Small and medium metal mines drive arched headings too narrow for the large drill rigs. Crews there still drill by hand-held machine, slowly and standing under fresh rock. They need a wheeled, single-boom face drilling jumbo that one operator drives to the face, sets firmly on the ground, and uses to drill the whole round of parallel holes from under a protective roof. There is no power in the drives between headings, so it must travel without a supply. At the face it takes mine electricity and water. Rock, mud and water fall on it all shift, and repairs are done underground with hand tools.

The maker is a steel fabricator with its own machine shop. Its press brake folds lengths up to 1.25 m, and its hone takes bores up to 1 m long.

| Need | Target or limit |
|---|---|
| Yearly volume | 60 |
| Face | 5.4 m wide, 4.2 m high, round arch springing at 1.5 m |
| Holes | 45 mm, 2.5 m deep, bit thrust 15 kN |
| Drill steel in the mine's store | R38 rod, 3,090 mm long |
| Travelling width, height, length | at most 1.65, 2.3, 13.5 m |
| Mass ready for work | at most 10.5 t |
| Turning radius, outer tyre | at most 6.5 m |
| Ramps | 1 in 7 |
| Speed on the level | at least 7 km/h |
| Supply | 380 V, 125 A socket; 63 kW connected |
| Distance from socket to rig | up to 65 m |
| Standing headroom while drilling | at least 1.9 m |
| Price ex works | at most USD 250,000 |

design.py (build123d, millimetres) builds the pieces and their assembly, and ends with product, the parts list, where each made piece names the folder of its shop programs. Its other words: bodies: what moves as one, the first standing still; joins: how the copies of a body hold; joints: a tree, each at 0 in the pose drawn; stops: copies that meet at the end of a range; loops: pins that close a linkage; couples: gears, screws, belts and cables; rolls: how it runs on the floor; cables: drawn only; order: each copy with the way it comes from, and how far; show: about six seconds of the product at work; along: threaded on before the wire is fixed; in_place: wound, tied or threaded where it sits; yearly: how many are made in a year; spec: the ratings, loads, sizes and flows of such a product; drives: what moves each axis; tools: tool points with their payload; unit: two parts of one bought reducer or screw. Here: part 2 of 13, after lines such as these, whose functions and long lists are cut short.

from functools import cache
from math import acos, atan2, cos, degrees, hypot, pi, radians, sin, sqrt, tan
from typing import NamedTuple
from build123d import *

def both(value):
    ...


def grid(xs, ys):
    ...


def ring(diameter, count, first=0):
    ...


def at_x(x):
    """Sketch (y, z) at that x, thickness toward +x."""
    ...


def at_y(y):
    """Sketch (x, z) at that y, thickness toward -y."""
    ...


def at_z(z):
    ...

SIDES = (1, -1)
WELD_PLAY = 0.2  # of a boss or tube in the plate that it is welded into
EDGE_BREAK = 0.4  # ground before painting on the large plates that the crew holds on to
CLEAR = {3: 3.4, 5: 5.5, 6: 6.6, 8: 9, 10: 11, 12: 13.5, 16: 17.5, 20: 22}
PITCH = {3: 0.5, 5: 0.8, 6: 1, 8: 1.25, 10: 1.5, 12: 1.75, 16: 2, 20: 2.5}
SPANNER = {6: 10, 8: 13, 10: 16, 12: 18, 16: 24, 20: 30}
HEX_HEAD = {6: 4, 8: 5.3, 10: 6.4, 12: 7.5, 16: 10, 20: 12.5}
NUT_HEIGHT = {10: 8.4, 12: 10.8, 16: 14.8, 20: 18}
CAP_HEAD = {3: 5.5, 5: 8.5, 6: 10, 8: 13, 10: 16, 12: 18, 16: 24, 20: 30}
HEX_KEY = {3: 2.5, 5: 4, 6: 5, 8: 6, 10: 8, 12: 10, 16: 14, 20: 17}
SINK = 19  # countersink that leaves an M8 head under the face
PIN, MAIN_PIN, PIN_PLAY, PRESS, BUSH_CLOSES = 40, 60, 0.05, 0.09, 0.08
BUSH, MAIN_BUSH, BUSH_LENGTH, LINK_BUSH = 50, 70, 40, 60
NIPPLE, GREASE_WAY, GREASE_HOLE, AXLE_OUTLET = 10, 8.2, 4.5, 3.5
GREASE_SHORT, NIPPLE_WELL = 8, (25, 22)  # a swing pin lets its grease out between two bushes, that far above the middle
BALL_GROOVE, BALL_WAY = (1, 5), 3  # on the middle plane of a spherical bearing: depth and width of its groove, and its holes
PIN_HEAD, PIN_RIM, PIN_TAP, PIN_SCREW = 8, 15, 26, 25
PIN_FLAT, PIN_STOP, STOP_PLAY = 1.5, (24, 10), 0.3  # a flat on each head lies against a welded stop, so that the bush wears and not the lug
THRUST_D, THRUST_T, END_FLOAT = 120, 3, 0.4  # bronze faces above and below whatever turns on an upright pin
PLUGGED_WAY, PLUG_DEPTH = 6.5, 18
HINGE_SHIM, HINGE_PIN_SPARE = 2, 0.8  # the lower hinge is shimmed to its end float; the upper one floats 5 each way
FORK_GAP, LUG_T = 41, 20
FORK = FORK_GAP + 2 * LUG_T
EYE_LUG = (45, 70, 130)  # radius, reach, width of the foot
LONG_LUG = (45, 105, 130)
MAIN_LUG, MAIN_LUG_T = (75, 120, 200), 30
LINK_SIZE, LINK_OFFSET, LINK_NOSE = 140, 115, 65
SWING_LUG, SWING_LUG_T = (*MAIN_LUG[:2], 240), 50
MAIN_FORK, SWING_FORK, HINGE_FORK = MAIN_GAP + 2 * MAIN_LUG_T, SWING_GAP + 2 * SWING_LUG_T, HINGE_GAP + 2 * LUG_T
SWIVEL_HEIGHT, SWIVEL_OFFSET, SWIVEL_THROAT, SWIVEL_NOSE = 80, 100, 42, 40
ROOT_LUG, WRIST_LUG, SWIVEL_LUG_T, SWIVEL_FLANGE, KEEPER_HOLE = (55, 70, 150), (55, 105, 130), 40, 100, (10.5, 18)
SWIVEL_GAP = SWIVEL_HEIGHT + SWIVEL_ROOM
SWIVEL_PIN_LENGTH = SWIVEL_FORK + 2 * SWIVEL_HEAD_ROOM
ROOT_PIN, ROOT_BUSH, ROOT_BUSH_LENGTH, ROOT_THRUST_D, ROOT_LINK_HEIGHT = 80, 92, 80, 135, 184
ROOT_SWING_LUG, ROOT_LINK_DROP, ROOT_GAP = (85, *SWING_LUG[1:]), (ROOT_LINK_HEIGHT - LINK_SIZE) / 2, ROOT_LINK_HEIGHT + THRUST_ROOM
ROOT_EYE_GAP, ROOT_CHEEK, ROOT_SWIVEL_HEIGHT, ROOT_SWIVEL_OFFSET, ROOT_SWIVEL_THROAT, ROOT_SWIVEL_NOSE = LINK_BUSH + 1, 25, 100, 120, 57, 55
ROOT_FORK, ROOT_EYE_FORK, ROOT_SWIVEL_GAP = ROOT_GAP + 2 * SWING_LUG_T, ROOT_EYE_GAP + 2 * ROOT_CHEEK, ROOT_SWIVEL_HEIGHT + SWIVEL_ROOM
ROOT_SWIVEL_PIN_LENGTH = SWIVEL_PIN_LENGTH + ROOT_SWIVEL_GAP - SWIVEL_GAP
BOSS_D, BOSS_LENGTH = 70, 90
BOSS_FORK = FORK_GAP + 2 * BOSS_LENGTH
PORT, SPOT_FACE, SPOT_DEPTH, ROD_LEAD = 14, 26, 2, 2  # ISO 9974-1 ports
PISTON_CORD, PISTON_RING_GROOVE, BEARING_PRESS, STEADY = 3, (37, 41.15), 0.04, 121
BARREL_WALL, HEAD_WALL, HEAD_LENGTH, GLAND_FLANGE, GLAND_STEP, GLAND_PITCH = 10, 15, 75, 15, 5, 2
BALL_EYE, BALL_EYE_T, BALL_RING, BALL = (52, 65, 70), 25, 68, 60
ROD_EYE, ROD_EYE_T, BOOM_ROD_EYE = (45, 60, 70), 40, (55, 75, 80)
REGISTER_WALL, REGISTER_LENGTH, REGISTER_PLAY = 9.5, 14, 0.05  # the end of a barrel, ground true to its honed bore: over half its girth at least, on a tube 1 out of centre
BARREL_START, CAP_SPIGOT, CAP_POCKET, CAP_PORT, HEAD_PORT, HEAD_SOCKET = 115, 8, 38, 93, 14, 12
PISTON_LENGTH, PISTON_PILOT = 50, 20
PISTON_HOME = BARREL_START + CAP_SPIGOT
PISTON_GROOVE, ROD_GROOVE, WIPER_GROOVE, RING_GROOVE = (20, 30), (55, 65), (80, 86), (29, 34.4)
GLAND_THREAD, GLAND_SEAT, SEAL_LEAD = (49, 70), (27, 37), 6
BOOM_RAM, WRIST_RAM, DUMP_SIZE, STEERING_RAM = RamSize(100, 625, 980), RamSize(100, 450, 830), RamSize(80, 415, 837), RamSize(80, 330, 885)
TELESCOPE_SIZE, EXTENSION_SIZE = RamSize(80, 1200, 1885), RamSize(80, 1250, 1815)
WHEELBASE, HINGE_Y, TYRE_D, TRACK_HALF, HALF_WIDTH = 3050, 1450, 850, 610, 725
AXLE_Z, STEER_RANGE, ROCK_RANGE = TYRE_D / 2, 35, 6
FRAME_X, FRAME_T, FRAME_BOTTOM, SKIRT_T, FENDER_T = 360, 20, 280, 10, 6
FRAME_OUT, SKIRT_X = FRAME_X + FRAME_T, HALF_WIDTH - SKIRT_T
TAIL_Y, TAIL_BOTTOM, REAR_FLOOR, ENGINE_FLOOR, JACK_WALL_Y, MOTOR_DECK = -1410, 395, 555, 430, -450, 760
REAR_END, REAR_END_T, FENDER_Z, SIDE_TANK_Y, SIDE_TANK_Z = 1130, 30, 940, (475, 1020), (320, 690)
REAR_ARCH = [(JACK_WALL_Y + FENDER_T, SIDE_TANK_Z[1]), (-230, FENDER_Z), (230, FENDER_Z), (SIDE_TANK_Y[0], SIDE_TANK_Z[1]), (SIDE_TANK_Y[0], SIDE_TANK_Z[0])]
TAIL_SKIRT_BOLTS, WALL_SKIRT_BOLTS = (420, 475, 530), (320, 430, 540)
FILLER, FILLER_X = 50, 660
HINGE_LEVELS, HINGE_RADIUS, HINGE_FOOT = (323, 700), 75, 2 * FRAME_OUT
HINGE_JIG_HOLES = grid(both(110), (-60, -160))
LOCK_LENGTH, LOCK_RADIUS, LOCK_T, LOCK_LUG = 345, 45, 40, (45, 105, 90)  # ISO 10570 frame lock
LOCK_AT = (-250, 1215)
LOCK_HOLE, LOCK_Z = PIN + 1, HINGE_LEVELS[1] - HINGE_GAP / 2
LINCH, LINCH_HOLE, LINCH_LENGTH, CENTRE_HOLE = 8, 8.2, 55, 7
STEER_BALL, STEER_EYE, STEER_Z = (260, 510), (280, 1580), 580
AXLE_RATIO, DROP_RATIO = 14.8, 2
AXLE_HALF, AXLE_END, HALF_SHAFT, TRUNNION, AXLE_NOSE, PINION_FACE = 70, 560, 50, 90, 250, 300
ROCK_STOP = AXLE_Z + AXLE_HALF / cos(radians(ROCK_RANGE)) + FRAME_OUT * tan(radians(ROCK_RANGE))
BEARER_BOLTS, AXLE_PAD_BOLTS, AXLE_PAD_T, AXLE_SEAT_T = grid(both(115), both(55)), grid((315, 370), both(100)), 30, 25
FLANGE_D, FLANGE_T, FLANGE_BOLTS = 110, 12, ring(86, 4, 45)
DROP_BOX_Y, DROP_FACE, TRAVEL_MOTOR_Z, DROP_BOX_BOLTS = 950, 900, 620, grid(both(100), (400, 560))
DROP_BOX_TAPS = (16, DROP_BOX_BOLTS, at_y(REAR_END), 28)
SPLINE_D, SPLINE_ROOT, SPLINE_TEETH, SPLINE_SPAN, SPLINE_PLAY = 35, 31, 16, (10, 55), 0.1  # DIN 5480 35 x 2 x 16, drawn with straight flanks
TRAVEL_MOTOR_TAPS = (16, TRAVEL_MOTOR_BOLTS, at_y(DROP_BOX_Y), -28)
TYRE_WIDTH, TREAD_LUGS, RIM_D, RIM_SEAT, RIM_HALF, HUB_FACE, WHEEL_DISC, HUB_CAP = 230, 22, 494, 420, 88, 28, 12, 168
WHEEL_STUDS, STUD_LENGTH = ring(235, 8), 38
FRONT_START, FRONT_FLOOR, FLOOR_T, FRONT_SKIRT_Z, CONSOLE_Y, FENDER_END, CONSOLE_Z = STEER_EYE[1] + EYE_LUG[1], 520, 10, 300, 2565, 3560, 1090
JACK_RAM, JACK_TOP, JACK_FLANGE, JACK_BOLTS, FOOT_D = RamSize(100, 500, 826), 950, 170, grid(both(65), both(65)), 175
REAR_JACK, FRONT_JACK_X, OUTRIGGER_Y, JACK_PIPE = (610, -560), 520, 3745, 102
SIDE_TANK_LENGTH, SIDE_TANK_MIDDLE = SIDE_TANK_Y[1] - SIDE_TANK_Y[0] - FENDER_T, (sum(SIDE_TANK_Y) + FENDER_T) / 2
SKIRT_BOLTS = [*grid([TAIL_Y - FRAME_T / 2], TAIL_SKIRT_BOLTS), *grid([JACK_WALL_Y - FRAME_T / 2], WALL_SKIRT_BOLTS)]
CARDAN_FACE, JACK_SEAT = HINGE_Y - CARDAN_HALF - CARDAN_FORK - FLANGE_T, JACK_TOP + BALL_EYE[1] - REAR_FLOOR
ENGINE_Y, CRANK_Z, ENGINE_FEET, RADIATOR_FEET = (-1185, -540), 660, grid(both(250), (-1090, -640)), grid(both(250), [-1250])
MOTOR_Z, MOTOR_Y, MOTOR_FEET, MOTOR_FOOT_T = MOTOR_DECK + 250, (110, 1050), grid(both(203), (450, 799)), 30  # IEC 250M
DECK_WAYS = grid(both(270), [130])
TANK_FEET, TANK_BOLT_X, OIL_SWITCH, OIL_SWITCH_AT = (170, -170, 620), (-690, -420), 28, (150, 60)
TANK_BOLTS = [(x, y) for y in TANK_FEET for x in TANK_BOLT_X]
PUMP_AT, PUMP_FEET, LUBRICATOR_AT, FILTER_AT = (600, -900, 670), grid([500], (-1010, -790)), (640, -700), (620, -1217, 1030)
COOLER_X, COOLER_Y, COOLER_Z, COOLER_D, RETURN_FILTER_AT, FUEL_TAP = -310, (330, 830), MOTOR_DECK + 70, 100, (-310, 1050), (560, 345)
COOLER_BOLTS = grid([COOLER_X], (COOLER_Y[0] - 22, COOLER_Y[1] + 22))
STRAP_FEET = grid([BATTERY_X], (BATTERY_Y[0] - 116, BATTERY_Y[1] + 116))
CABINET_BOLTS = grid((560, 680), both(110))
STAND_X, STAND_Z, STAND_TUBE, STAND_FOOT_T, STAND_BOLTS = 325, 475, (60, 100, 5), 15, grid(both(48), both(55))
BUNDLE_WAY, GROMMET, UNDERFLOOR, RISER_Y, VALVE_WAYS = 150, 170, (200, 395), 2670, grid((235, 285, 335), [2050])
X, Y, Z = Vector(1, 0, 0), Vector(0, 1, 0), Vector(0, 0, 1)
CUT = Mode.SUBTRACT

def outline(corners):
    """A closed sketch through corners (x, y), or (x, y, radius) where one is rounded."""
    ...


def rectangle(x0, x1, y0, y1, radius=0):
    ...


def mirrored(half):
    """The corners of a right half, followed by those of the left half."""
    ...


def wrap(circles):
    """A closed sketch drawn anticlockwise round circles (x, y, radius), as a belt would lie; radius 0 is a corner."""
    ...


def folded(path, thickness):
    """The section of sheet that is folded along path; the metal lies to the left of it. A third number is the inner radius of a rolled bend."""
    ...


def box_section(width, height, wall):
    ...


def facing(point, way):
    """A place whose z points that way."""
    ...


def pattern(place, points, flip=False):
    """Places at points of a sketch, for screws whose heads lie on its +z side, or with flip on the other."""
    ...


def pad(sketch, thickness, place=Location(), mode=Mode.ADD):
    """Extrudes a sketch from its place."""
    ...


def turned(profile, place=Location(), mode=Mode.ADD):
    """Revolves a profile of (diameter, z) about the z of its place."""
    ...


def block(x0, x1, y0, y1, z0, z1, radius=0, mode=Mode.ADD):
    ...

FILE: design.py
def bosses(diameter, length, points=((0, 0),), place=Location(), mode=Mode.ADD):
    """Round bosses that rise from points of a sketch."""
    with Locations(*pattern(place, points)):
        Cylinder(diameter / 2, length, align=(Align.CENTER, Align.CENTER, Align.MIN), mode=mode)


def holes(diameter, points=((0, 0),), place=Location(), depth=None):
    """Holes at points of a sketch: right through, or to a depth toward its +z (negative: toward -z)."""
    length, start = (abs(depth), min(depth, 0)) if depth else (10000, -5000)
    bosses(diameter, length, points, place * at_z(start), CUT)


def tapped(size, points, place, depth):
    """The thread list of a bought unit, for holes drawn with the same words."""
    return [{"male": False, "d": size, "pitch": PITCH[size], "from": list(spot.position), "to": list((spot * at_z(depth)).position)} for spot in pattern(place, points)]


def studs(size, points, place, length):
    return [{**thread, "male": True} for thread in tapped(size, points, place, length)]


def rod_through(corners, diameter, radius, wall=0):
    """Rod or tube that is bent round the corners of its centre line."""
    with BuildLine() as line:
        FilletPolyline(*corners, radius=radius)
    with BuildSketch(Plane(corners[0], z_dir=Vector(corners[1]) - Vector(corners[0]))) as section:
        Circle(diameter / 2)
        if wall:
            Circle(diameter / 2 - wall, mode=CUT)
    sweep(section.sketch, line.line)


def strut(section, run, rise):
    """A length of hollow section along z, with both ends mitred so that they stand upright when it slopes by rise in run."""
    length, lean = hypot(run, rise), rise / run * section[1]
    pad(box_section(*section), length + 400, at_z(-200))
    pad(outline([(section[1], lean), (section[1], length + lean), (-section[1], length - lean), (-section[1], -lean)]), 400, at_x(-200), Mode.INTERSECT)


def sunk_holes(points, top, sink=SINK):
    """Countersunk holes for M8 screws, in a face at height top."""
    holes(CLEAR[8], points)
    with Locations(*pattern(at_z(top - (sink - CLEAR[8]) / 2), points)):
        Cone(CLEAR[8] / 2, sink / 2, (sink - CLEAR[8]) / 2, align=(Align.CENTER, Align.CENTER, Align.MIN), mode=CUT)


def dressed(blank, edges):
    """A cut blank with those of its edges broken."""
    with BuildPart() as part:
        add(blank)
        chamfer(edges(part.part), EDGE_BREAK)
    return part.part


def top_outline(plate):
    return plate.faces().sort_by(Axis.Z)[-1].outer_wire().edges()


def both_outlines(plate):
    return plate.faces().sort_by(Axis.Z)[0].outer_wire().edges() + top_outline(plate)


def outlines_and_holes(plate):
    under, *_, top = plate.faces().sort_by(Axis.Z)
    return under.edges() + top.edges()


def hexagon(across_flats):
    with BuildSketch() as sketch:
        RegularPolygon(across_flats / 2, 6, major_radius=False)
    return sketch.sketch


@cache
def hex_bolt(size, length):
    with BuildPart() as part:
        pad(hexagon(SPANNER[size]), HEX_HEAD[size])
        bosses(size, length, place=at_z(-length))
    return part.part


@cache
def cap_screw(size, length):
    with BuildPart() as part:
        bosses(CAP_HEAD[size], size)
        bosses(size, length, place=at_z(-length))
        pad(hexagon(HEX_KEY[size]), size / 2, at_z(size / 2), CUT)
    return part.part


@cache
def button_screw(size, length):
    with BuildPart() as part:
        turned([(0, -length), (size, -length), (size, 0), (1.75 * size, 0), (1.75 * size, 0.15 * size), (0.8 * size, 0.55 * size), (0, 0.55 * size)])
        pad(hexagon(0.625 * size), size, at_z(0.2 * size), CUT)
    return part.part


def make_nut_m10():
    return nut(10)


def make_button_screw():
    return button_screw(6, 12)


def make_bolt_m10x25():
    return hex_bolt(10, 25)


def make_bolt_m12x30():
    return hex_bolt(12, 30)


def make_bolt_m16x40():
    return hex_bolt(16, 40)


def make_bolt_m16x50():
    return hex_bolt(16, 50)


def make_bolt_m8x16():
    return hex_bolt(8, 16)


def make_bolt_m8x30():
    return hex_bolt(8, 30)


def make_screw_m10x25():
    return cap_screw(10, 25)


def make_screw_m10x35():
    return cap_screw(10, 35)


def make_screw_m10x45():
    return cap_screw(10, 45)


def make_screw_m12x25():
    return cap_screw(12, 25)


def make_screw_m12x40():
    return cap_screw(12, 40)


def make_screw_m16x40():
    return cap_screw(16, 40)


def make_screw_m20x60():
    return cap_screw(20, 60)


@cache
def sunk_screw(size, length):
    with BuildPart() as part:
        turned([(0, -length), (size, -length), (size, -0.62 * size), (2.24 * size, 0), (0, 0)])
        pad(hexagon(0.625 * size), size, at_z(-0.45 * size), CUT)
    return part.part


@cache
def nut(size):
    with BuildPart() as part:
        pad(hexagon(SPANNER[size]), NUT_HEIGHT[size])
        holes(size)
    return part.part


@cache
def lug(size, thickness, bore):
    with BuildPart() as part:
        radius, reach, foot = size
        pad(wrap([(0, 0, radius), (-foot / 2, -reach, 0), (foot / 2, -reach, 0)]), thickness, at_z(-thickness / 2))
        holes(bore)
    return part.part


@cache
def pin_blank(diameter, length, capped=True, well=0):
    """A headed pin as it is turned, centred on its fork, with a thread for the screw of its cap."""
    with BuildPart() as part:
        d, head, end = diameter - PIN_PLAY, diameter + PIN_RIM, length / 2
        turned([(0, -end - PIN_HEAD), (head - 2, -end - PIN_HEAD), (head, 1 - end - PIN_HEAD), (head, -end), (d, -end), (d, end - 2), (d - 3, end), (0, end)])
        if capped:
            holes(16, place=at_z(end), depth=-PIN_TAP)
        if well:
            holes(NIPPLE_WELL[0], place=at_z(-end - PIN_HEAD), depth=well)
    return part.part


@cache
def pin(diameter, length, short=0, well=0):
    """Grease goes from the nipple in its head to a cross hole on its middle plane, where a spherical bearing has its groove."""
    with BuildPart() as part:
        head = at_z(-length / 2 - PIN_HEAD)
        add(pin_blank(diameter, length, well=well))
        pad(rectangle(-diameter, diameter, -diameter, -diameter / 2 - PIN_FLAT), PIN_HEAD, head, CUT)
        holes(NIPPLE, place=head, depth=well + 14)
        holes(GREASE_WAY, place=head, depth=length / 2 + PIN_HEAD - short + 3)
        holes(GREASE_HOLE, [(0, -short)], at_x(0))
    return part.part


@cache
def make_pin_stop():
    with BuildPart() as part:
        length, width = PIN_STOP
        block(-length / 2, length / 2, -width, 0, -PIN_HEAD, 0, 1)
    return part.part


@cache
def thrust_ring(thickness):
    with BuildPart() as part:
        bosses(THRUST_D, thickness)
        holes(MAIN_PIN + 0.6)
    return part.part


def make_thrust_washer():
    return thrust_ring(THRUST_T)


def make_hinge_shim():
    """A pack of 0 to 4 in leaves, chosen when the frames are mated, and drawn as one"""
    return thrust_ring(HINGE_SHIM)


@cache
def pin_cap(diameter):
    with BuildPart() as part:
        bosses(diameter + PIN_RIM, PIN_HEAD)
        holes(CLEAR[16])
    return part.part


@cache
def bush(shaft, seat, length=BUSH_LENGTH):
    with BuildPart() as part:
        bore, end = shaft + BUSH_CLOSES, length / 2
        turned([(bore + 2, -end), (seat - 1, -end), (seat + PRESS, 2 - end), (seat + PRESS, end - 0.5), (seat - 1, end), (bore + 2, end), (bore, end - 1), (bore, 1 - end)])
    return part.part


def make_frame_lug():
    return lug(EYE_LUG, LUG_T, PIN)


def make_long_lug():
    return lug(LONG_LUG, LUG_T, PIN)


def make_main_lug():
    return lug(MAIN_LUG, MAIN_LUG_T, MAIN_PIN)


def make_eye_pin():
    return pin(PIN, FORK)


@cache
def keyed_pin(length, gap):
    """Keyed to its swivel, it turns in the bushes of both lugs."""
    with BuildPart() as part:
        end, (keeper, depth) = length / 2, KEEPER_HOLE
        add(pin_blank(MAIN_PIN, length, False))
        holes(NIPPLE, place=at_z(-end - PIN_HEAD), depth=14)
        turned([(0, -end), (GREASE_WAY, -end), (GREASE_WAY, 12), (0, 12 + 0.3 * GREASE_WAY)], mode=CUT)
        holes(PLUGGED_WAY, place=at_z(end), depth=-end)
        holes(8, place=at_z(end), depth=-PLUG_DEPTH)  # shut by a set screw
        holes(GREASE_HOLE, grid([0], both((gap + SWIVEL_LUG_T) / 2)), at_y(0))
        holes(keeper, place=at_x(MAIN_PIN / 2), depth=-depth)
    return part.part


def make_swivel_pin():
    return keyed_pin(SWIVEL_PIN_LENGTH, SWIVEL_GAP)


def make_root_swivel_pin():
    """Its bushes stand 147 apart, and bear 60 MPa at most, with the boom raised and swung."""
    return keyed_pin(ROOT_SWIVEL_PIN_LENGTH, ROOT_SWIVEL_GAP)


def make_root_eye_pin():
    return pin(MAIN_PIN, ROOT_EYE_FORK)


def make_root_pin():
    """Its nipple is sunk, out of the way of falling rock."""
    return pin(ROOT_PIN, ROOT_FORK, GREASE_SHORT, NIPPLE_WELL[1])


def make_root_pin_cap():
    return pin_cap(ROOT_PIN)


def make_root_swing_lug():
    return lug(ROOT_SWING_LUG, SWING_LUG_T, ROOT_PIN)


def make_root_bush():
    return flanged_bush(ROOT_PIN, ROOT_BUSH, ROOT_THRUST_D, ROOT_BUSH_LENGTH)


def make_swing_pin():
    return pin(MAIN_PIN, SWING_FORK, GREASE_SHORT)


def make_swing_lug():
    return lug(SWING_LUG, SWING_LUG_T, MAIN_PIN)


def make_root_lug():
    return lug(ROOT_LUG, SWIVEL_LUG_T, MAIN_BUSH)


def make_wrist_lug():
    return lug(WRIST_LUG, SWIVEL_LUG_T, MAIN_BUSH)


@cache
def make_grease_nipple():
    with BuildPart() as part:
        bosses(NIPPLE, 6, place=at_z(-6))
        pad(hexagon(11), 3)
        turned([(0, 3), (7, 3), (4.5, 4.5), (6.5, 6.5), (4.5, 8.5), (0, 8.5)])
    return part.part


def make_boss_pin():
    return pin(PIN, BOSS_FORK)


def make_main_pin():
    return pin(MAIN_PIN, MAIN_FORK)


def make_hinge_pin():
    """Longer than its fork, whose outer faces the welding jig sets, so that the cap seats on the pin."""
    return pin(MAIN_PIN, HINGE_FORK + HINGE_PIN_SPARE)


def make_pin_cap():
    return pin_cap(PIN)


def make_main_pin_cap():
    return pin_cap(MAIN_PIN)


def make_pin_screw():
    return hex_bolt(16, PIN_SCREW)


@cache
def make_grease_screw():
    """Holds the cap of an axle, and leads grease into it."""
    with BuildPart() as part:
        add(make_pin_screw())
        add(at_z(HEX_HEAD[16]) * make_grease_nipple())
        holes(GREASE_HOLE, depth=-PIN_SCREW)
    return part.part


@cache
def loose_pin(diameter, grip, drilled=True):
    """A pin that is set by hand and kept by a linch pin, measured from under its head."""
    with BuildPart() as part:
        end = grip + 3 * LINCH
        turned([(0, -PIN_HEAD), (diameter + PIN_RIM - 2, -PIN_HEAD), (diameter + PIN_RIM, 1 - PIN_HEAD), (diameter + PIN_RIM, 0), (diameter, 0), (diameter, end - 4), (diameter - 4, end), (0, end)])
        if drilled:
            holes(LINCH_HOLE, [(0, grip + LINCH)], at_x(0))
            turned([(0, end - CENTRE_HOLE), (2 * CENTRE_HOLE * tan(radians(30)), end), (0, end)], mode=CUT)
    return part.part


@cache
def make_linch_pin():
    """DIN 11023, drawn without its spring ring"""
    with BuildPart() as part:
        turned([(0, -LINCH_LENGTH), (LINCH - 2, -LINCH_LENGTH), (LINCH, 2 - LINCH_LENGTH), (LINCH, 0), (15, 0), (15, 12, 3), (0, 12)])
    return part.part


def make_eye_bush():
    return bush(PIN, BUSH)


@cache
def flanged_bush(shaft, hole, flange, end):
    """Its flange is a thrust face."""
    with BuildPart() as part:
        bore, seat = shaft + BUSH_CLOSES, hole + PRESS
        turned([(bore + 2, -THRUST_T), (flange, -THRUST_T), (flange, 0), (seat, 0), (seat, end - 2), (hole - 1, end), (bore + 2, end), (bore, end - 1), (bore, 1 - THRUST_T)])
    return part.part


def make_swivel_bush():
    return flanged_bush(MAIN_PIN, MAIN_BUSH, SWIVEL_FLANGE, SWIVEL_LUG_T)


def make_link_bush():
    return bush(MAIN_PIN, MAIN_BUSH, LINK_BUSH)


def make_main_bush():
    return bush(MAIN_PIN, MAIN_BUSH)


@cache
def pin_boss(bore):
    with BuildPart() as part:
        lead, outer = (PIN + 2 - bore) / 2, BOSS_D - WELD_PLAY
        turned([(PIN + 2, 0), (outer - 2, 0), (outer, 1), (outer, BOSS_LENGTH - 1), (outer - 2, BOSS_LENGTH), (PIN + 2, BOSS_LENGTH), (bore, BOSS_LENGTH - lead), (bore, lead)])
    return part.part


def make_pin_boss():
    return pin_boss(PIN)


@cache
def link_blank(stock):
    """The cross link in plan, with stock on the faces that are milled."""
    with BuildPart() as part:
        half, end = LINK_SIZE / 2, LINK_OFFSET + LINK_NOSE
        pad(wrap([(0, 0, LINK_NOSE), (half, 40, 0), (half, end, 0), (-half, end, 0), (-half, 40, 0)]), LINK_SIZE + 2 * stock, at_z(-half - stock))
        block(-half - stock, half + stock, 40, end, -half - stock, half + stock)
    return part.part


@cache
def make_cross_link():
    """Carries the upright swing pin and the level tilt pin of the wrist. Cut from plate where a larger maker would cast it"""
    with BuildPart() as part:
        add(link_blank(0))
        holes(MAIN_BUSH)
        holes(MAIN_BUSH, [(LINK_OFFSET, 0)], at_x(0))
    return part.part


@cache
def root_link_blank(stock):
    """The root link from the side, with stock on the faces that are milled."""
    with BuildPart() as part:
        half, end, low = LINK_SIZE / 2, LINK_OFFSET + LINK_NOSE, LINK_SIZE / 2 - ROOT_LINK_HEIGHT - stock
        slope = (LINK_OFFSET + 25 - half) / (ROOT_LINK_HEIGHT - LINK_SIZE)
        pad(outline([(-half, low), (half - stock * slope, low), (LINK_OFFSET + 25, -half), (end, -half, 30), (end, half + stock), (-half, half + stock)]), LINK_SIZE + 2 * stock, at_x(-half - stock))
    return part.part


@cache
def make_root_link():
    """Its swing bore reaches down below the lift pin, against the cylinders' prying. Cut from plate where a larger maker would cast it"""
    with BuildPart() as part:
        add(root_link_blank(0))
        holes(ROOT_BUSH)
        holes(MAIN_BUSH, [(LINK_OFFSET, 0)], at_x(0))
    return part.part


@cache
def swivel_body(width, gap, height, throat, nose, stock):
    """A swivel in plan, with stock in its fork."""
    with BuildPart() as part:
        half = gap / 2 - stock
        pad(wrap([(0, 0, width / 2), (width / 2, nose, 0), (-width / 2, nose, 0)]), height, at_z(-height / 2))
        block(-half, half, throat + stock, nose + 20, -height, height, 10 - stock, CUT)
    return part.part


def swivel_blank(stock):
    return swivel_body(FORK, FORK_GAP, SWIVEL_HEIGHT, SWIVEL_THROAT, SWIVEL_OFFSET + SWIVEL_NOSE, stock)


def root_swivel_blank(stock):
    return swivel_body(ROOT_EYE_FORK, ROOT_EYE_GAP, ROOT_SWIVEL_HEIGHT, ROOT_SWIVEL_THROAT, ROOT_SWIVEL_OFFSET + ROOT_SWIVEL_NOSE, stock)


@cache
def make_root_swivel():
    """Holds the boom up: 13 kN m of prying give about 240 MPa in the 25 wall round its pin."""
    with BuildPart() as part:
        add(root_swivel_blank(0))
        holes(MAIN_PIN)
        holes(10, place=at_x(0), depth=ROOT_EYE_FORK)
        holes(MAIN_PIN, [(ROOT_SWIVEL_OFFSET, 0)], at_x(0))
    return part.part


@cache
def make_swivel():
    """The small cross joint between the wrist plate and a cylinder's rod."""
    with BuildPart() as part:
        add(swivel_blank(0))
        holes(MAIN_PIN)
        holes(10, place=at_x(0), depth=FORK)
        holes(PIN, [(SWIVEL_OFFSET, 0)], at_x(0))
    return part.part


# ---------------------------------------------------------------- Cylinders


@cache
def barrel(size):
    """Its register runs true to the honed bore, and centres the head ring."""
    with BuildPart() as part:
        outer, register, shoulder = size.bore + 2 * BARREL_WALL, size.bore + 2 * REGISTER_WALL, size.head_at - REGISTER_LENGTH
        turned([(size.bore, BARREL_START), (outer, BARREL_START), (outer, shoulder), (register, shoulder), (register, size.head_at), (size.bore, size.head_at)])
    return part.part


@cache
def piston_rod(size, eye=ROD_EYE):
    """Measured from the centre of its eye. Its chamfer leads it through the seals."""
    with BuildPart() as part:
        start, end, tip = PISTON_HOME + PISTON_LENGTH - PISTON_PILOT - size.closed, -eye[1], size.rod - 2 * ROD_LEAD
        turned([(0, start), (tip, start), (size.rod, start + ROD_LEAD), (size.rod, end - ROD_LEAD), (tip, end), (0, end)])
        holes(20, place=at_z(start), depth=42)
    return part.part


def port(outer, z):
    """A threaded port in the side of a round piece, with the flat face that its fitting seals on."""
    holes(PORT, [(0, z)], at_y(0), -outer)
    holes(SPOT_FACE, [(0, z)], at_y(outer / 2 - SPOT_DEPTH), -outer)


@cache
def barrel_cap(bore):
    with BuildPart() as part:
        outer = bore + 2 * BARREL_WALL
        turned([(0, BALL_EYE[1]), (outer - 6, BALL_EYE[1]), (outer, BALL_EYE[1] + 3), (outer, BARREL_START), (bore - 0.2, BARREL_START), (bore - 0.2, PISTON_HOME - 1), (bore - 2.2, PISTON_HOME), (0, PISTON_HOME)])
        holes(34, place=at_z(PISTON_HOME), depth=-CAP_POCKET)
        port(outer, CAP_PORT)
    return part.part


@cache
def head_ring(bore):
    """Its socket fits the barrel's register, which keeps the gland within 0.05 of the bore's axis. Cones of 18 degrees lead the seals in, and a relief keeps them off the edge of the port."""
    with BuildPart() as part:
        outer, socket, thread, (start, end), relief = bore + 2 * HEAD_WALL, bore + 2 * REGISTER_WALL + REGISTER_PLAY, bore + GLAND_STEP, GLAND_SEAT, GLAND_THREAD[0] - 1
        outside = [(socket, 0), (socket, -HEAD_SOCKET), (outer, -HEAD_SOCKET), (outer, HEAD_LENGTH), (thread, HEAD_LENGTH), (thread, relief), (thread + 2, relief), (thread + 2, end + SEAL_LEAD)]
        turned([*outside, (bore + 4, end + SEAL_LEAD), (bore, end), (bore, start), (bore + 3, start - 5), (bore + 3, 6), (bore, 1), (bore, 0)])
        port(outer, HEAD_PORT)
    return part.part


@cache
def gland(size, flange=0):
    """Screws into the head ring. Its nose stops the piston and leaves the port open; its mouth is open round the wiper's lip, as in ISO 6195 A."""
    with BuildPart() as part:
        bore, rod = size.bore, size.rod
        seat, thread, outer, top = bore - 0.05, bore + GLAND_STEP, flange or bore + 2 * HEAD_WALL, HEAD_LENGTH + GLAND_FLANGE
        (start, end), nose = GLAND_THREAD, GLAND_SEAT[0] - 3
        turned([(rod + 0.1, 0), (bore - 16, 0), (bore - 16, nose), (seat - 2, nose), (seat, nose + 2), (seat, start), (thread - 2, start), (thread, start + 1), (thread, end), (thread - 4, end), (thread - 4, HEAD_LENGTH), (outer, HEAD_LENGTH), (outer, top - 1), (outer - 2, top), (rod + 0.1, top)])
        turned(list(zip((bore - 6.4, bore, bore, bore - 6.4), sorted(RING_GROOVE * 2))), mode=CUT)
        holes(rod + 8, place=at_z(ROD_GROOVE[0]), depth=ROD_GROOVE[1] - ROD_GROOVE[0])
        holes(rod + 8, place=at_z(WIPER_GROOVE[0]), depth=WIPER_GROOVE[1] - WIPER_GROOVE[0])
        holes(rod + 5, place=at_z(top), depth=WIPER_GROOVE[1] - top)
        holes(8.5, ring(bore + 8, 2, 90), at_z(top), -8)  # for a pin spanner
    return part.part


@cache
def piston(size):
    """A closed groove in its socket takes the ring that seals it on the rod."""
    with BuildPart() as part:
        d, root, socket, floor = size.bore - 0.4, size.bore - 12, size.rod + 0.1, PISTON_LENGTH - PISTON_PILOT
        (start, end), (near, far) = PISTON_GROOVE, PISTON_RING_GROOVE
        outside = [(CLEAR[20], 0), (d - 3, 0), (d, 2), (d, start), (root, start), (root, end), (d, end), (d, PISTON_LENGTH - 2), (d - 3, PISTON_LENGTH)]
        turned([*outside, (socket + 2, PISTON_LENGTH), (socket, PISTON_LENGTH - 1), (socket, floor), (CLEAR[20], floor)])
        holes(size.rod + 1.6 * PISTON_CORD, place=at_z(near), depth=far - near)
    return part.part


@cache
def piston_ring(rod):
    with BuildPart() as part:
        with Locations(at_z(sum(PISTON_RING_GROOVE) / 2)):
            Torus((rod + 0.6 * PISTON_CORD) / 2, PISTON_CORD / 2)
    return part.part


@cache
def wiper(rod):
    with BuildPart() as part:
        start, end, lip = WIPER_GROOVE[0] + 0.5, WIPER_GROOVE[1] - 0.5, HEAD_LENGTH + GLAND_FLANGE
        turned([(rod + 0.5, start), (rod + 8, start), (rod + 8, end), (rod + 4.5, end), (rod + 2, lip), (rod - 1, lip), (rod + 0.5, end)])
    return part.part


def rod_seal(rod):
    return seal(rod - 1.2, rod + 8, ROD_GROOVE)


@cache
def seal(inner, outer, groove):
    """A polyurethane ring, drawn as large as it is before it is squeezed."""
    with BuildPart() as part:
        start, end = groove[0] + 0.5, groove[1] - 0.5
        turned([(inner, start), (outer, start), (outer, end), (inner, end)])
    return part.part


@cache
def o_ring(bore):
    with BuildPart() as part:
        with Locations(at_z(sum(RING_GROOVE) / 2)):
            Torus((bore - 6.4) / 2 + 2, 2)
    return part.part


def make_boom_barrel():
    return barrel(BOOM_RAM)


def make_boom_rod():
    return piston_rod(BOOM_RAM, BOOM_ROD_EYE)


def make_wrist_barrel():
    return barrel(WRIST_RAM)


def make_wrist_rod():
    return piston_rod(WRIST_RAM)


def make_dump_barrel():
    return barrel(DUMP_SIZE)


def make_dump_rod():
    return piston_rod(DUMP_SIZE)


def make_steering_barrel():
    return barrel(STEERING_RAM)


def make_steering_rod():
    return piston_rod(STEERING_RAM)


def make_telescope_barrel():
    """Too long for the shop's hone: sawn from tube that is sold honed."""
    return barrel(TELESCOPE_SIZE)


def make_telescope_rod():
    return piston_rod(TELESCOPE_SIZE)


def make_extension_barrel():
    """Too long for the shop's hone: sawn from tube that is sold honed."""
    return barrel(EXTENSION_SIZE)


def make_extension_rod():
    """Run out, the cylinder buckles at 100 kN: four times its push."""
    return piston_rod(EXTENSION_SIZE)


def make_steady_gland():
    """Its flange rides in the inner boom, with 3.5 a side for the tolerance and seam of that tube, and keeps the telescope's cylinder from buckling."""
    return gland(TELESCOPE_SIZE, STEADY)


def make_piston_o_ring():
    return piston_ring(DUMP_SIZE.rod)


def make_piston_o_ring_100():
    return piston_ring(BOOM_RAM.rod)


def make_barrel_cap_80():
    return barrel_cap(80)


def make_head_ring_80():
    return head_ring(80)


def make_gland_80():
    return gland(DUMP_SIZE)


def make_piston_80():
    return piston(DUMP_SIZE)


def make_piston_seal_80():
    return seal(80 - 12, 80 + 1.4, PISTON_GROOVE)


def make_rod_seal_80():
    return rod_seal(DUMP_SIZE.rod)


def make_wiper_80():
    return wiper(DUMP_SIZE.rod)


def make_gland_ring_80():
    return o_ring(80)


def make_barrel_cap_100():
    return barrel_cap(100)


def make_head_ring_100():
    return head_ring(100)


def make_gland_100():
    return gland(BOOM_RAM)


def make_piston_100():
    return piston(BOOM_RAM)


def make_piston_seal_100():
    return seal(100 - 12, 100 + 1.4, PISTON_GROOVE)


def make_rod_seal_100():
    return rod_seal(BOOM_RAM.rod)


def make_wiper_100():
    return wiper(BOOM_RAM.rod)


def make_gland_ring_100():
    return o_ring(100)


def make_ball_eye():
    return lug(BALL_EYE, BALL_EYE_T, BALL_RING - BEARING_PRESS)


def make_rod_eye():
    return lug(ROD_EYE, ROD_EYE_T, BUSH)


def make_boom_rod_eye():
    return lug(BOOM_ROD_EYE, LINK_BUSH, MAIN_BUSH)


@cache
def make_eye_bearing_ring():
    with BuildPart() as part:
        bosses(BALL_RING, BALL_EYE_T, place=at_z(-BALL_EYE_T / 2))
        Sphere(BALL / 2 + 0.04, mode=CUT)
    return part.part


@cache
def make_eye_bearing_ball():
    with BuildPart() as part:
        Sphere(BALL / 2)
        bosses(2 * BALL, PIN, place=at_z(-PIN / 2), mode=Mode.INTERSECT)
        holes(PIN)
        holes(PIN + 2 * BALL_GROOVE[0], place=at_z(-BALL_GROOVE[1] / 2), depth=BALL_GROOVE[1])
        holes(BALL_WAY, place=at_y(0))
    return part.part


def gland_thread(bore, male):
    start, end = GLAND_THREAD if male else (GLAND_THREAD[0] - 1, HEAD_LENGTH)
    return [{"male": male, "d": bore + GLAND_STEP, "pitch": GLAND_PITCH, "from": [0, 0, start], "to": [0, 0, end]}]


# ---------------------------------------------------------------- Rear frame


@cache
def rear_side_blank():
    """Its notch ends the rocking of the axle. It is the inner wall of a fuel tank, and has its outlet."""
    with BuildPart() as part:
        top = MOTOR_DECK - FRAME_T
        notch = [(-100, FRAME_BOTTOM), (-100, ROCK_STOP, 15), (100, ROCK_STOP, 15), (100, FRAME_BOTTOM)]
        pad(outline([(TAIL_Y, TAIL_BOTTOM), (-1060, 300), (JACK_WALL_Y, FRAME_BOTTOM), *notch, (REAR_END, FRAME_BOTTOM), (REAR_END, top), (-340, top), (JACK_WALL_Y - FRAME_T, 620), (JACK_WALL_Y - FRAME_T, REAR_FLOOR, 10), (TAIL_Y, REAR_FLOOR)]), FRAME_T)
        holes(PORT, [FUEL_TAP])
    return part.part


@cache
def make_rear_side():
    return dressed(rear_side_blank(), both_outlines)


@cache
def make_cross_wall():
    """Arches over the drive shaft, and has a window for hoses."""
    with BuildPart() as part:
        top = MOTOR_DECK - FRAME_T
        pad(outline(mirrored([(70, AXLE_Z + 75, 60), (70, FRAME_BOTTOM), (FRAME_X, FRAME_BOTTOM), (FRAME_X, top)])), FRAME_T)
        pad(rectangle(-150, 150, 570, 700, 50), FRAME_T, mode=CUT)
        holes(CLEAR[16], BEARER_BOLTS, Pos(0, AXLE_Z))
    return part.part


@cache
def make_rear_bulkhead():
    with BuildPart() as part:
        pad(rectangle(-FRAME_OUT - 15, FRAME_OUT + 15, FRAME_BOTTOM - 10, MOTOR_DECK), REAR_END_T)
        holes(FLANGE_D + 15, [(0, AXLE_Z)])
        for side in SIDES:
            pad(rectangle(*sorted((side * 125, side * 362)), STEER_Z - 65, STEER_Z + 65, 35), REAR_END_T, mode=CUT)
        holes(CLEAR[16], DROP_BOX_BOLTS)
    return part.part


@cache
def make_motor_deck():
    with BuildPart() as part:
        pad(rectangle(-FRAME_OUT, FRAME_OUT, -AXLE_NOSE - FRAME_T, REAR_END), FRAME_T)
        holes(20, MOTOR_FEET)
        holes(10, COOLER_BOLTS)
        holes(16, [RETURN_FILTER_AT])
        holes(110, DECK_WAYS)
    return part.part

@cache
def make_engine_floor():
    with BuildPart() as part:
        pad(rectangle(-FRAME_X, FRAME_X, TAIL_Y, JACK_WALL_Y), FLOOR_T)
        holes(CLEAR[12], ENGINE_FEET + RADIATOR_FEET)
        holes(120, [(0, -900)])  # under the sump plug
    return part.part


@cache
def tail_plate_blank():
    with BuildPart() as part:
        pad(rectangle(-SKIRT_X, SKIRT_X, TAIL_BOTTOM, REAR_FLOOR), FRAME_T)
        for side in SIDES:
            holes(12, STAND_BOLTS, Pos(side * STAND_X, STAND_Z))
            holes(10, grid(TAIL_SKIRT_BOLTS, [FRAME_T / 2]), Plane((side * SKIRT_X, 0, 0), Y, X).location, -side * 24)
    return part.part


@cache
def make_tail_plate():
    """The edges of its inner face stay square, for the welds."""
    return dressed(tail_plate_blank(), top_outline)


@cache
def make_side_floor():
    """The right one as drawn; the left one is turned over."""
    with BuildPart() as part:
        pad(rectangle(FRAME_OUT, SKIRT_X, TAIL_Y, JACK_WALL_Y - FRAME_T), FRAME_T, at_z(-FRAME_T / 2))
        holes(JACK_RAM.bore + 2 * HEAD_WALL + 4, [REAR_JACK])
        holes(16, JACK_BOLTS, Pos(REAR_JACK))
        holes(20, [(-JACK_PIPE, 0)], Pos(REAR_JACK))
        holes(10, [*PUMP_FEET, *STRAP_FEET, LUBRICATOR_AT])
    return part.part


@cache
def make_jack_wall():
    with BuildPart() as part:
        pad(rectangle(FRAME_OUT, SKIRT_X, FRAME_BOTTOM, 580), FRAME_T, at_z(-FRAME_T / 2))
        holes(10, grid(WALL_SKIRT_BOLTS, [0]), at_x(SKIRT_X), -24)
    return part.part


@cache
def rear_fender(bolts, size):
    with BuildPart() as part:
        pad(folded([(JACK_WALL_Y + FENDER_T, REAR_FLOOR), *REAR_ARCH], FENDER_T), HALF_WIDTH - FRAME_OUT)
        holes(size, [(y, x - FRAME_OUT) for x, y in bolts], at_y(FENDER_Z), -FENDER_T)
    return part.part


def make_right_rear_fender():
    return rear_fender(tuple(CABINET_BOLTS), 6)


def make_left_rear_fender():
    return rear_fender(tuple((FRAME_OUT + HALF_WIDTH + x, y) for x, y in TANK_BOLTS if y != TANK_FEET[2]), CLEAR[12])


@cache
def fender_lip_blank():
    with BuildPart() as part:
        (y0, z0), (y1, top), (y2, _), (y3, z3), _ = REAR_ARCH
        pad(outline([(y0, z0), (y0 + 24, z0 - 18), (y1 + 15, top - 28), (y2 - 12, top - 28), (y3 - 22, z3 - 20), (y3, z3 + 6), (y2, top + FENDER_T), (y1 - 2, top + FENDER_T)]), FENDER_T)
    return part.part


@cache
def make_fender_lip():
    return dressed(fender_lip_blank(), both_outlines)


@cache
def make_side_tank_shell():
    """One of the two fuel tanks; it is even about its middle."""
    with BuildPart() as part:
        low, high = SIDE_TANK_Z
        pad(folded([(HALF_WIDTH, low), (HALF_WIDTH, high), (FRAME_OUT, high)], 4), SIDE_TANK_LENGTH, at_z(-SIDE_TANK_LENGTH / 2))
        holes(FILLER, [(FILLER_X, 0)], at_y(high), 4)
    return part.part


@cache
def make_side_tank_floor():
    with BuildPart() as part:
        pad(rectangle(FRAME_OUT, HALF_WIDTH - 4, -SIDE_TANK_LENGTH / 2, SIDE_TANK_LENGTH / 2), 4)
    return part.part


@cache
def make_side_tank_end():
    with BuildPart() as part:
        pad(outline([(FRAME_OUT, SIDE_TANK_Z[0]), (HALF_WIDTH, SIDE_TANK_Z[0]), (HALF_WIDTH, SIDE_TANK_Z[1]), (HALF_WIDTH - 100, 1190, 20), (FRAME_OUT + 130, 1190, 20), (FRAME_OUT + 130, MOTOR_DECK + 40, 40), (FRAME_OUT, MOTOR_DECK + 40)]), FENDER_T, at_z(-FENDER_T / 2))
    return part.part


@cache
def make_filler_cap():
    with BuildPart() as part:
        turned([(0, -12), (FILLER - 2, -12), (FILLER - WELD_PLAY, -8), (FILLER - WELD_PLAY, 0), (64, 0), (64, 12), (78, 12), (78, 30, 5), (0, 30)])
    return part.part


@cache
def rear_skirt_blank():
    with BuildPart() as part:
        rear, front = TAIL_Y - FRAME_T - 6, JACK_WALL_Y
        pad(outline([(rear, TAIL_BOTTOM), (-1060, 296), (front, 273), (front, 580, 10), (rear, 580, 10)]), SKIRT_T)
        holes(CLEAR[10], SKIRT_BOLTS)
    return part.part


@cache
def make_rear_skirt():
    return dressed(rear_skirt_blank(), both_outlines)


@cache
def hinge_plate(reach, thickness, bore, lock_holes):
    with BuildPart() as part:
        add(lug((HINGE_RADIUS, reach, HINGE_FOOT), thickness, bore))
        holes(CLEAR[6], HINGE_JIG_HOLES)  # they hold it on the mill
        if lock_holes:
            holes(LOCK_HOLE, lock_holes)
    return part.part


def make_hinge_fork():
    x, y = LOCK_AT
    return hinge_plate(HINGE_Y - REAR_END - REAR_END_T, LUG_T, MAIN_PIN, ((-x, y - HINGE_Y), (-x - LOCK_LENGTH, y - HINGE_Y)))


def make_hinge_tongue():
    return hinge_plate(FRONT_START - HINGE_Y, BUSH_LENGTH, MAIN_BUSH, ())


@cache
def make_lock_bar():
    """Stowed in the upper hinge fork. Pinned from there to the lock lugs, 308 from the hinge, it holds 1.2 times the steering torque with 200 kN: 105 MPa at its eyes."""
    with BuildPart() as part:
        pad(wrap([(0, 0, LOCK_RADIUS), (LOCK_LENGTH, 0, LOCK_RADIUS)]), LOCK_T)
        holes(LOCK_HOLE, grid((0, LOCK_LENGTH), [0]))
    return part.part


def make_lock_lug():
    return lug(LOCK_LUG, LUG_T, LOCK_HOLE)


def make_lock_pin():
    """In double shear at both ends of the bar: 80 MPa."""
    return loose_pin(PIN, HINGE_FORK)


@cache
def make_floor_bearer():
    """Ties the frame sides under the edge of the floor. It arches over the drive shaft, and passes the hoses."""
    with BuildPart() as part:
        pad(outline(mirrored([(70, AXLE_Z + 60, 55), (70, FRAME_BOTTOM), (FRAME_X, FRAME_BOTTOM), (FRAME_X, FRONT_FLOOR - FLOOR_T)])), FRAME_T)
        holes(BUNDLE_WAY, [UNDERFLOOR])
    return part.part


# ---------------------------------------------------------------- Axles, shafts and wheels


@cache
def make_axle_bearer():
    """The rear axle comes with these on its trunnions."""
    with BuildPart() as part:
        pad(rectangle(-145, 145, -85, 85, 20), BUSH_LENGTH, at_z(-BUSH_LENGTH / 2))
        holes(TRUNNION)
        holes(16, BEARER_BOLTS)
    return part.part


@cache
def axle_housing(nose, tail):
    """Along x, with its input toward +y; nose and tail are the diameters of the two ends of its bowl."""
    with BuildPart() as part:
        shoulder = AXLE_NOSE - BUSH_LENGTH - 0.2
        pad(rectangle(-AXLE_HALF, AXLE_HALF, -AXLE_HALF, AXLE_HALF, 12), 2 * AXLE_END, at_x(-AXLE_END))
        turned([(0, -AXLE_NOSE), (tail, -AXLE_NOSE), (tail, -shoulder), (130, -shoulder), (130, -150), (290, -75, 40), (290, 75, 40), (130, 150), (130, shoulder), (nose, shoulder), (nose, AXLE_NOSE), (0, AXLE_NOSE)], facing((0, 0, 0), Y))
        for side in SIDES:
            turned([(0, 405), (220, 405), (240, 420), (240, AXLE_END), (0, AXLE_END)], facing((0, 0, 0), side * X))  # wet brakes
            holes(HALF_SHAFT + 20.2, place=facing((side * (AXLE_END - 100), 0, 0), side * X), depth=40.2)
        holes(HALF_SHAFT + 0.1, place=at_x(0))
        holes(HALF_SHAFT + 0.1, place=at_y(-30), depth=-AXLE_NOSE - 30)
        holes(HALF_SHAFT + 20.2, place=at_y(120), depth=-40.2)
    return part.part


def make_rear_axle():
    return axle_housing(TRUNNION - 0.1, TRUNNION - 0.1)


@cache
def make_front_axle():
    with BuildPart() as part:
        add(axle_housing(120, 120))
        for side in SIDES:
            block(*sorted((side * 290, side * 395)), -125, 125, AXLE_HALF - AXLE_PAD_T, AXLE_HALF, 10)
            holes(CLEAR[16], [(side * x, y) for x, y in AXLE_PAD_BOLTS])
    return part.part


@cache
def make_wheel_hub():
    with BuildPart() as part:
        inner, face, shaft = HALF_SHAFT / 2 + 1 - TRACK_HALF, AXLE_END - TRACK_HALF + 0.1, HALF_SHAFT
        collar = [(shaft, face - 100), (shaft + 20, face - 100), (shaft + 20, face - 60), (shaft, face - 60)]
        turned([(0, inner), (shaft, inner), *collar, (shaft, face), (220, face), (220, 0), (290, 0), (290, HUB_FACE), (HUB_CAP, HUB_FACE), (HUB_CAP, 72), (HUB_CAP - 20, 80), (0, 80)])
        bosses(20, STUD_LENGTH, WHEEL_STUDS, at_z(HUB_FACE))
    return part.part


@cache
def make_axle_pinion():
    with BuildPart() as part:
        shaft, back = HALF_SHAFT, PINION_FACE - FLANGE_T - 4
        turned([(0, -25), (shaft, -25), (shaft, 120.1), (shaft + 20, 120.1), (shaft + 20, 160.1), (shaft, 160.1), (shaft, back), (FLANGE_D, back), (FLANGE_D, PINION_FACE), (0, PINION_FACE)])
        holes(10, FLANGE_BOLTS)
    return part.part


@cache
def make_tyre():
    with BuildPart() as part:
        half = [(RIM_SEAT, RIM_HALF), (RIM_D + 6, RIM_HALF), (600, TYRE_WIDTH / 2 + 2, 90), (740, TYRE_WIDTH / 2, 120), (TYRE_D, 98, 22)]
        turned([*half, *[(d, -z, *rest) for d, z, *rest in half[::-1]]])
        for side in SIDES:
            for k in range(TREAD_LUGS):
                groove = Rot(0, 0, (k + (side > 0) / 2) * 360 / TREAD_LUGS) * at_y(14)
                pad(outline([(TYRE_D / 2 + 5, side * 15), (TYRE_D / 2 - 16, side * 25), (TYRE_D / 2 - 22, side * 85), (TYRE_D / 2 - 60, side * 125), (TYRE_D / 2 + 5, side * 125)]), 28, groove, CUT)
    return part.part


@cache
def make_wheel_rim():
    with BuildPart() as part:
        lip, disc, inside = RIM_HALF + 14, HUB_FACE + WHEEL_DISC, RIM_SEAT - 16
        outer = [(inside, -lip), (RIM_D, -lip, 5), (RIM_D, -RIM_HALF), (RIM_SEAT, -RIM_HALF), (RIM_SEAT, RIM_HALF), (RIM_D, RIM_HALF), (RIM_D, lip, 6), (450, lip), (444, lip - 7), (438, lip + 2), (inside, lip + 2, 5)]
        turned([*outer, (inside, 78), (360, 72), (310, disc), (HUB_CAP + 1, disc), (HUB_CAP + 1, HUB_FACE), (318, HUB_FACE), (368, 60), (inside, 66)])
        holes(CLEAR[20], WHEEL_STUDS)
    return part.part


def make_wheel_nut():
    return nut(20)


@cache
def make_drop_box():
    with BuildPart() as part:
        pad(wrap([(0, AXLE_Z, 142), (0, TRAVEL_MOTOR_Z, 112)]), REAR_END - DROP_BOX_Y, at_y(REAR_END))
        pad(wrap([(0, AXLE_Z, 132), (0, TRAVEL_MOTOR_Z, 70)]), 60.2, at_y(DROP_BOX_Y + 110.1), CUT)
        holes(HALF_SHAFT + 0.1, [(0, AXLE_Z)], at_y(0))
        holes(60.1, [(0, TRAVEL_MOTOR_Z)], at_y(DROP_BOX_Y), -150)
        holes(*DROP_BOX_TAPS)
        holes(*TRAVEL_MOTOR_TAPS)
    return part.part


@cache
def make_drop_box_wheel():
    with BuildPart() as part:
        rear, front, rim = DROP_FACE + FLANGE_T + 4, CARDAN_FACE - FLANGE_T - 4, 2 * (TRAVEL_MOTOR_Z - AXLE_Z) * DROP_RATIO / (DROP_RATIO + 1) - 0.2
        wheel = [(HALF_SHAFT, DROP_BOX_Y + 50), (rim, DROP_BOX_Y + 50), (rim, DROP_BOX_Y + 110), (HALF_SHAFT, DROP_BOX_Y + 110)]
        turned([(0, DROP_FACE), (FLANGE_D, DROP_FACE), (FLANGE_D, rear), (HALF_SHAFT, rear), *wheel, (HALF_SHAFT, front), (FLANGE_D, front), (FLANGE_D, CARDAN_FACE), (0, CARDAN_FACE)])
        holes(10, FLANGE_BOLTS, at_z(DROP_FACE), FLANGE_T + 4)
        holes(10, FLANGE_BOLTS, at_z(CARDAN_FACE), -FLANGE_T - 4)
    return part.part


def spline(play=0):
    with BuildSketch() as sketch:
        Circle((SPLINE_ROOT + play) / 2)
        with PolarLocations(0, SPLINE_TEETH):
            Rectangle((SPLINE_D + play) / 2 - 0.2, pi * SPLINE_ROOT / SPLINE_TEETH / 2 + play, align=(Align.MIN, Align.CENTER))
    return sketch.sketch


@cache
def make_drop_box_pinion():
    with BuildPart() as part:
        rim = 2 * (TRAVEL_MOTOR_Z - AXLE_Z) / (DROP_RATIO + 1) - 0.2
        turned([(0, SPLINE_SPAN[0]), (60, SPLINE_SPAN[0]), (60, 50), (rim, 50), (rim, 110), (60, 110), (60, 145), (0, 145)])
        pad(spline(SPLINE_PLAY), SPLINE_SPAN[1] + 5, mode=CUT)
    return part.part
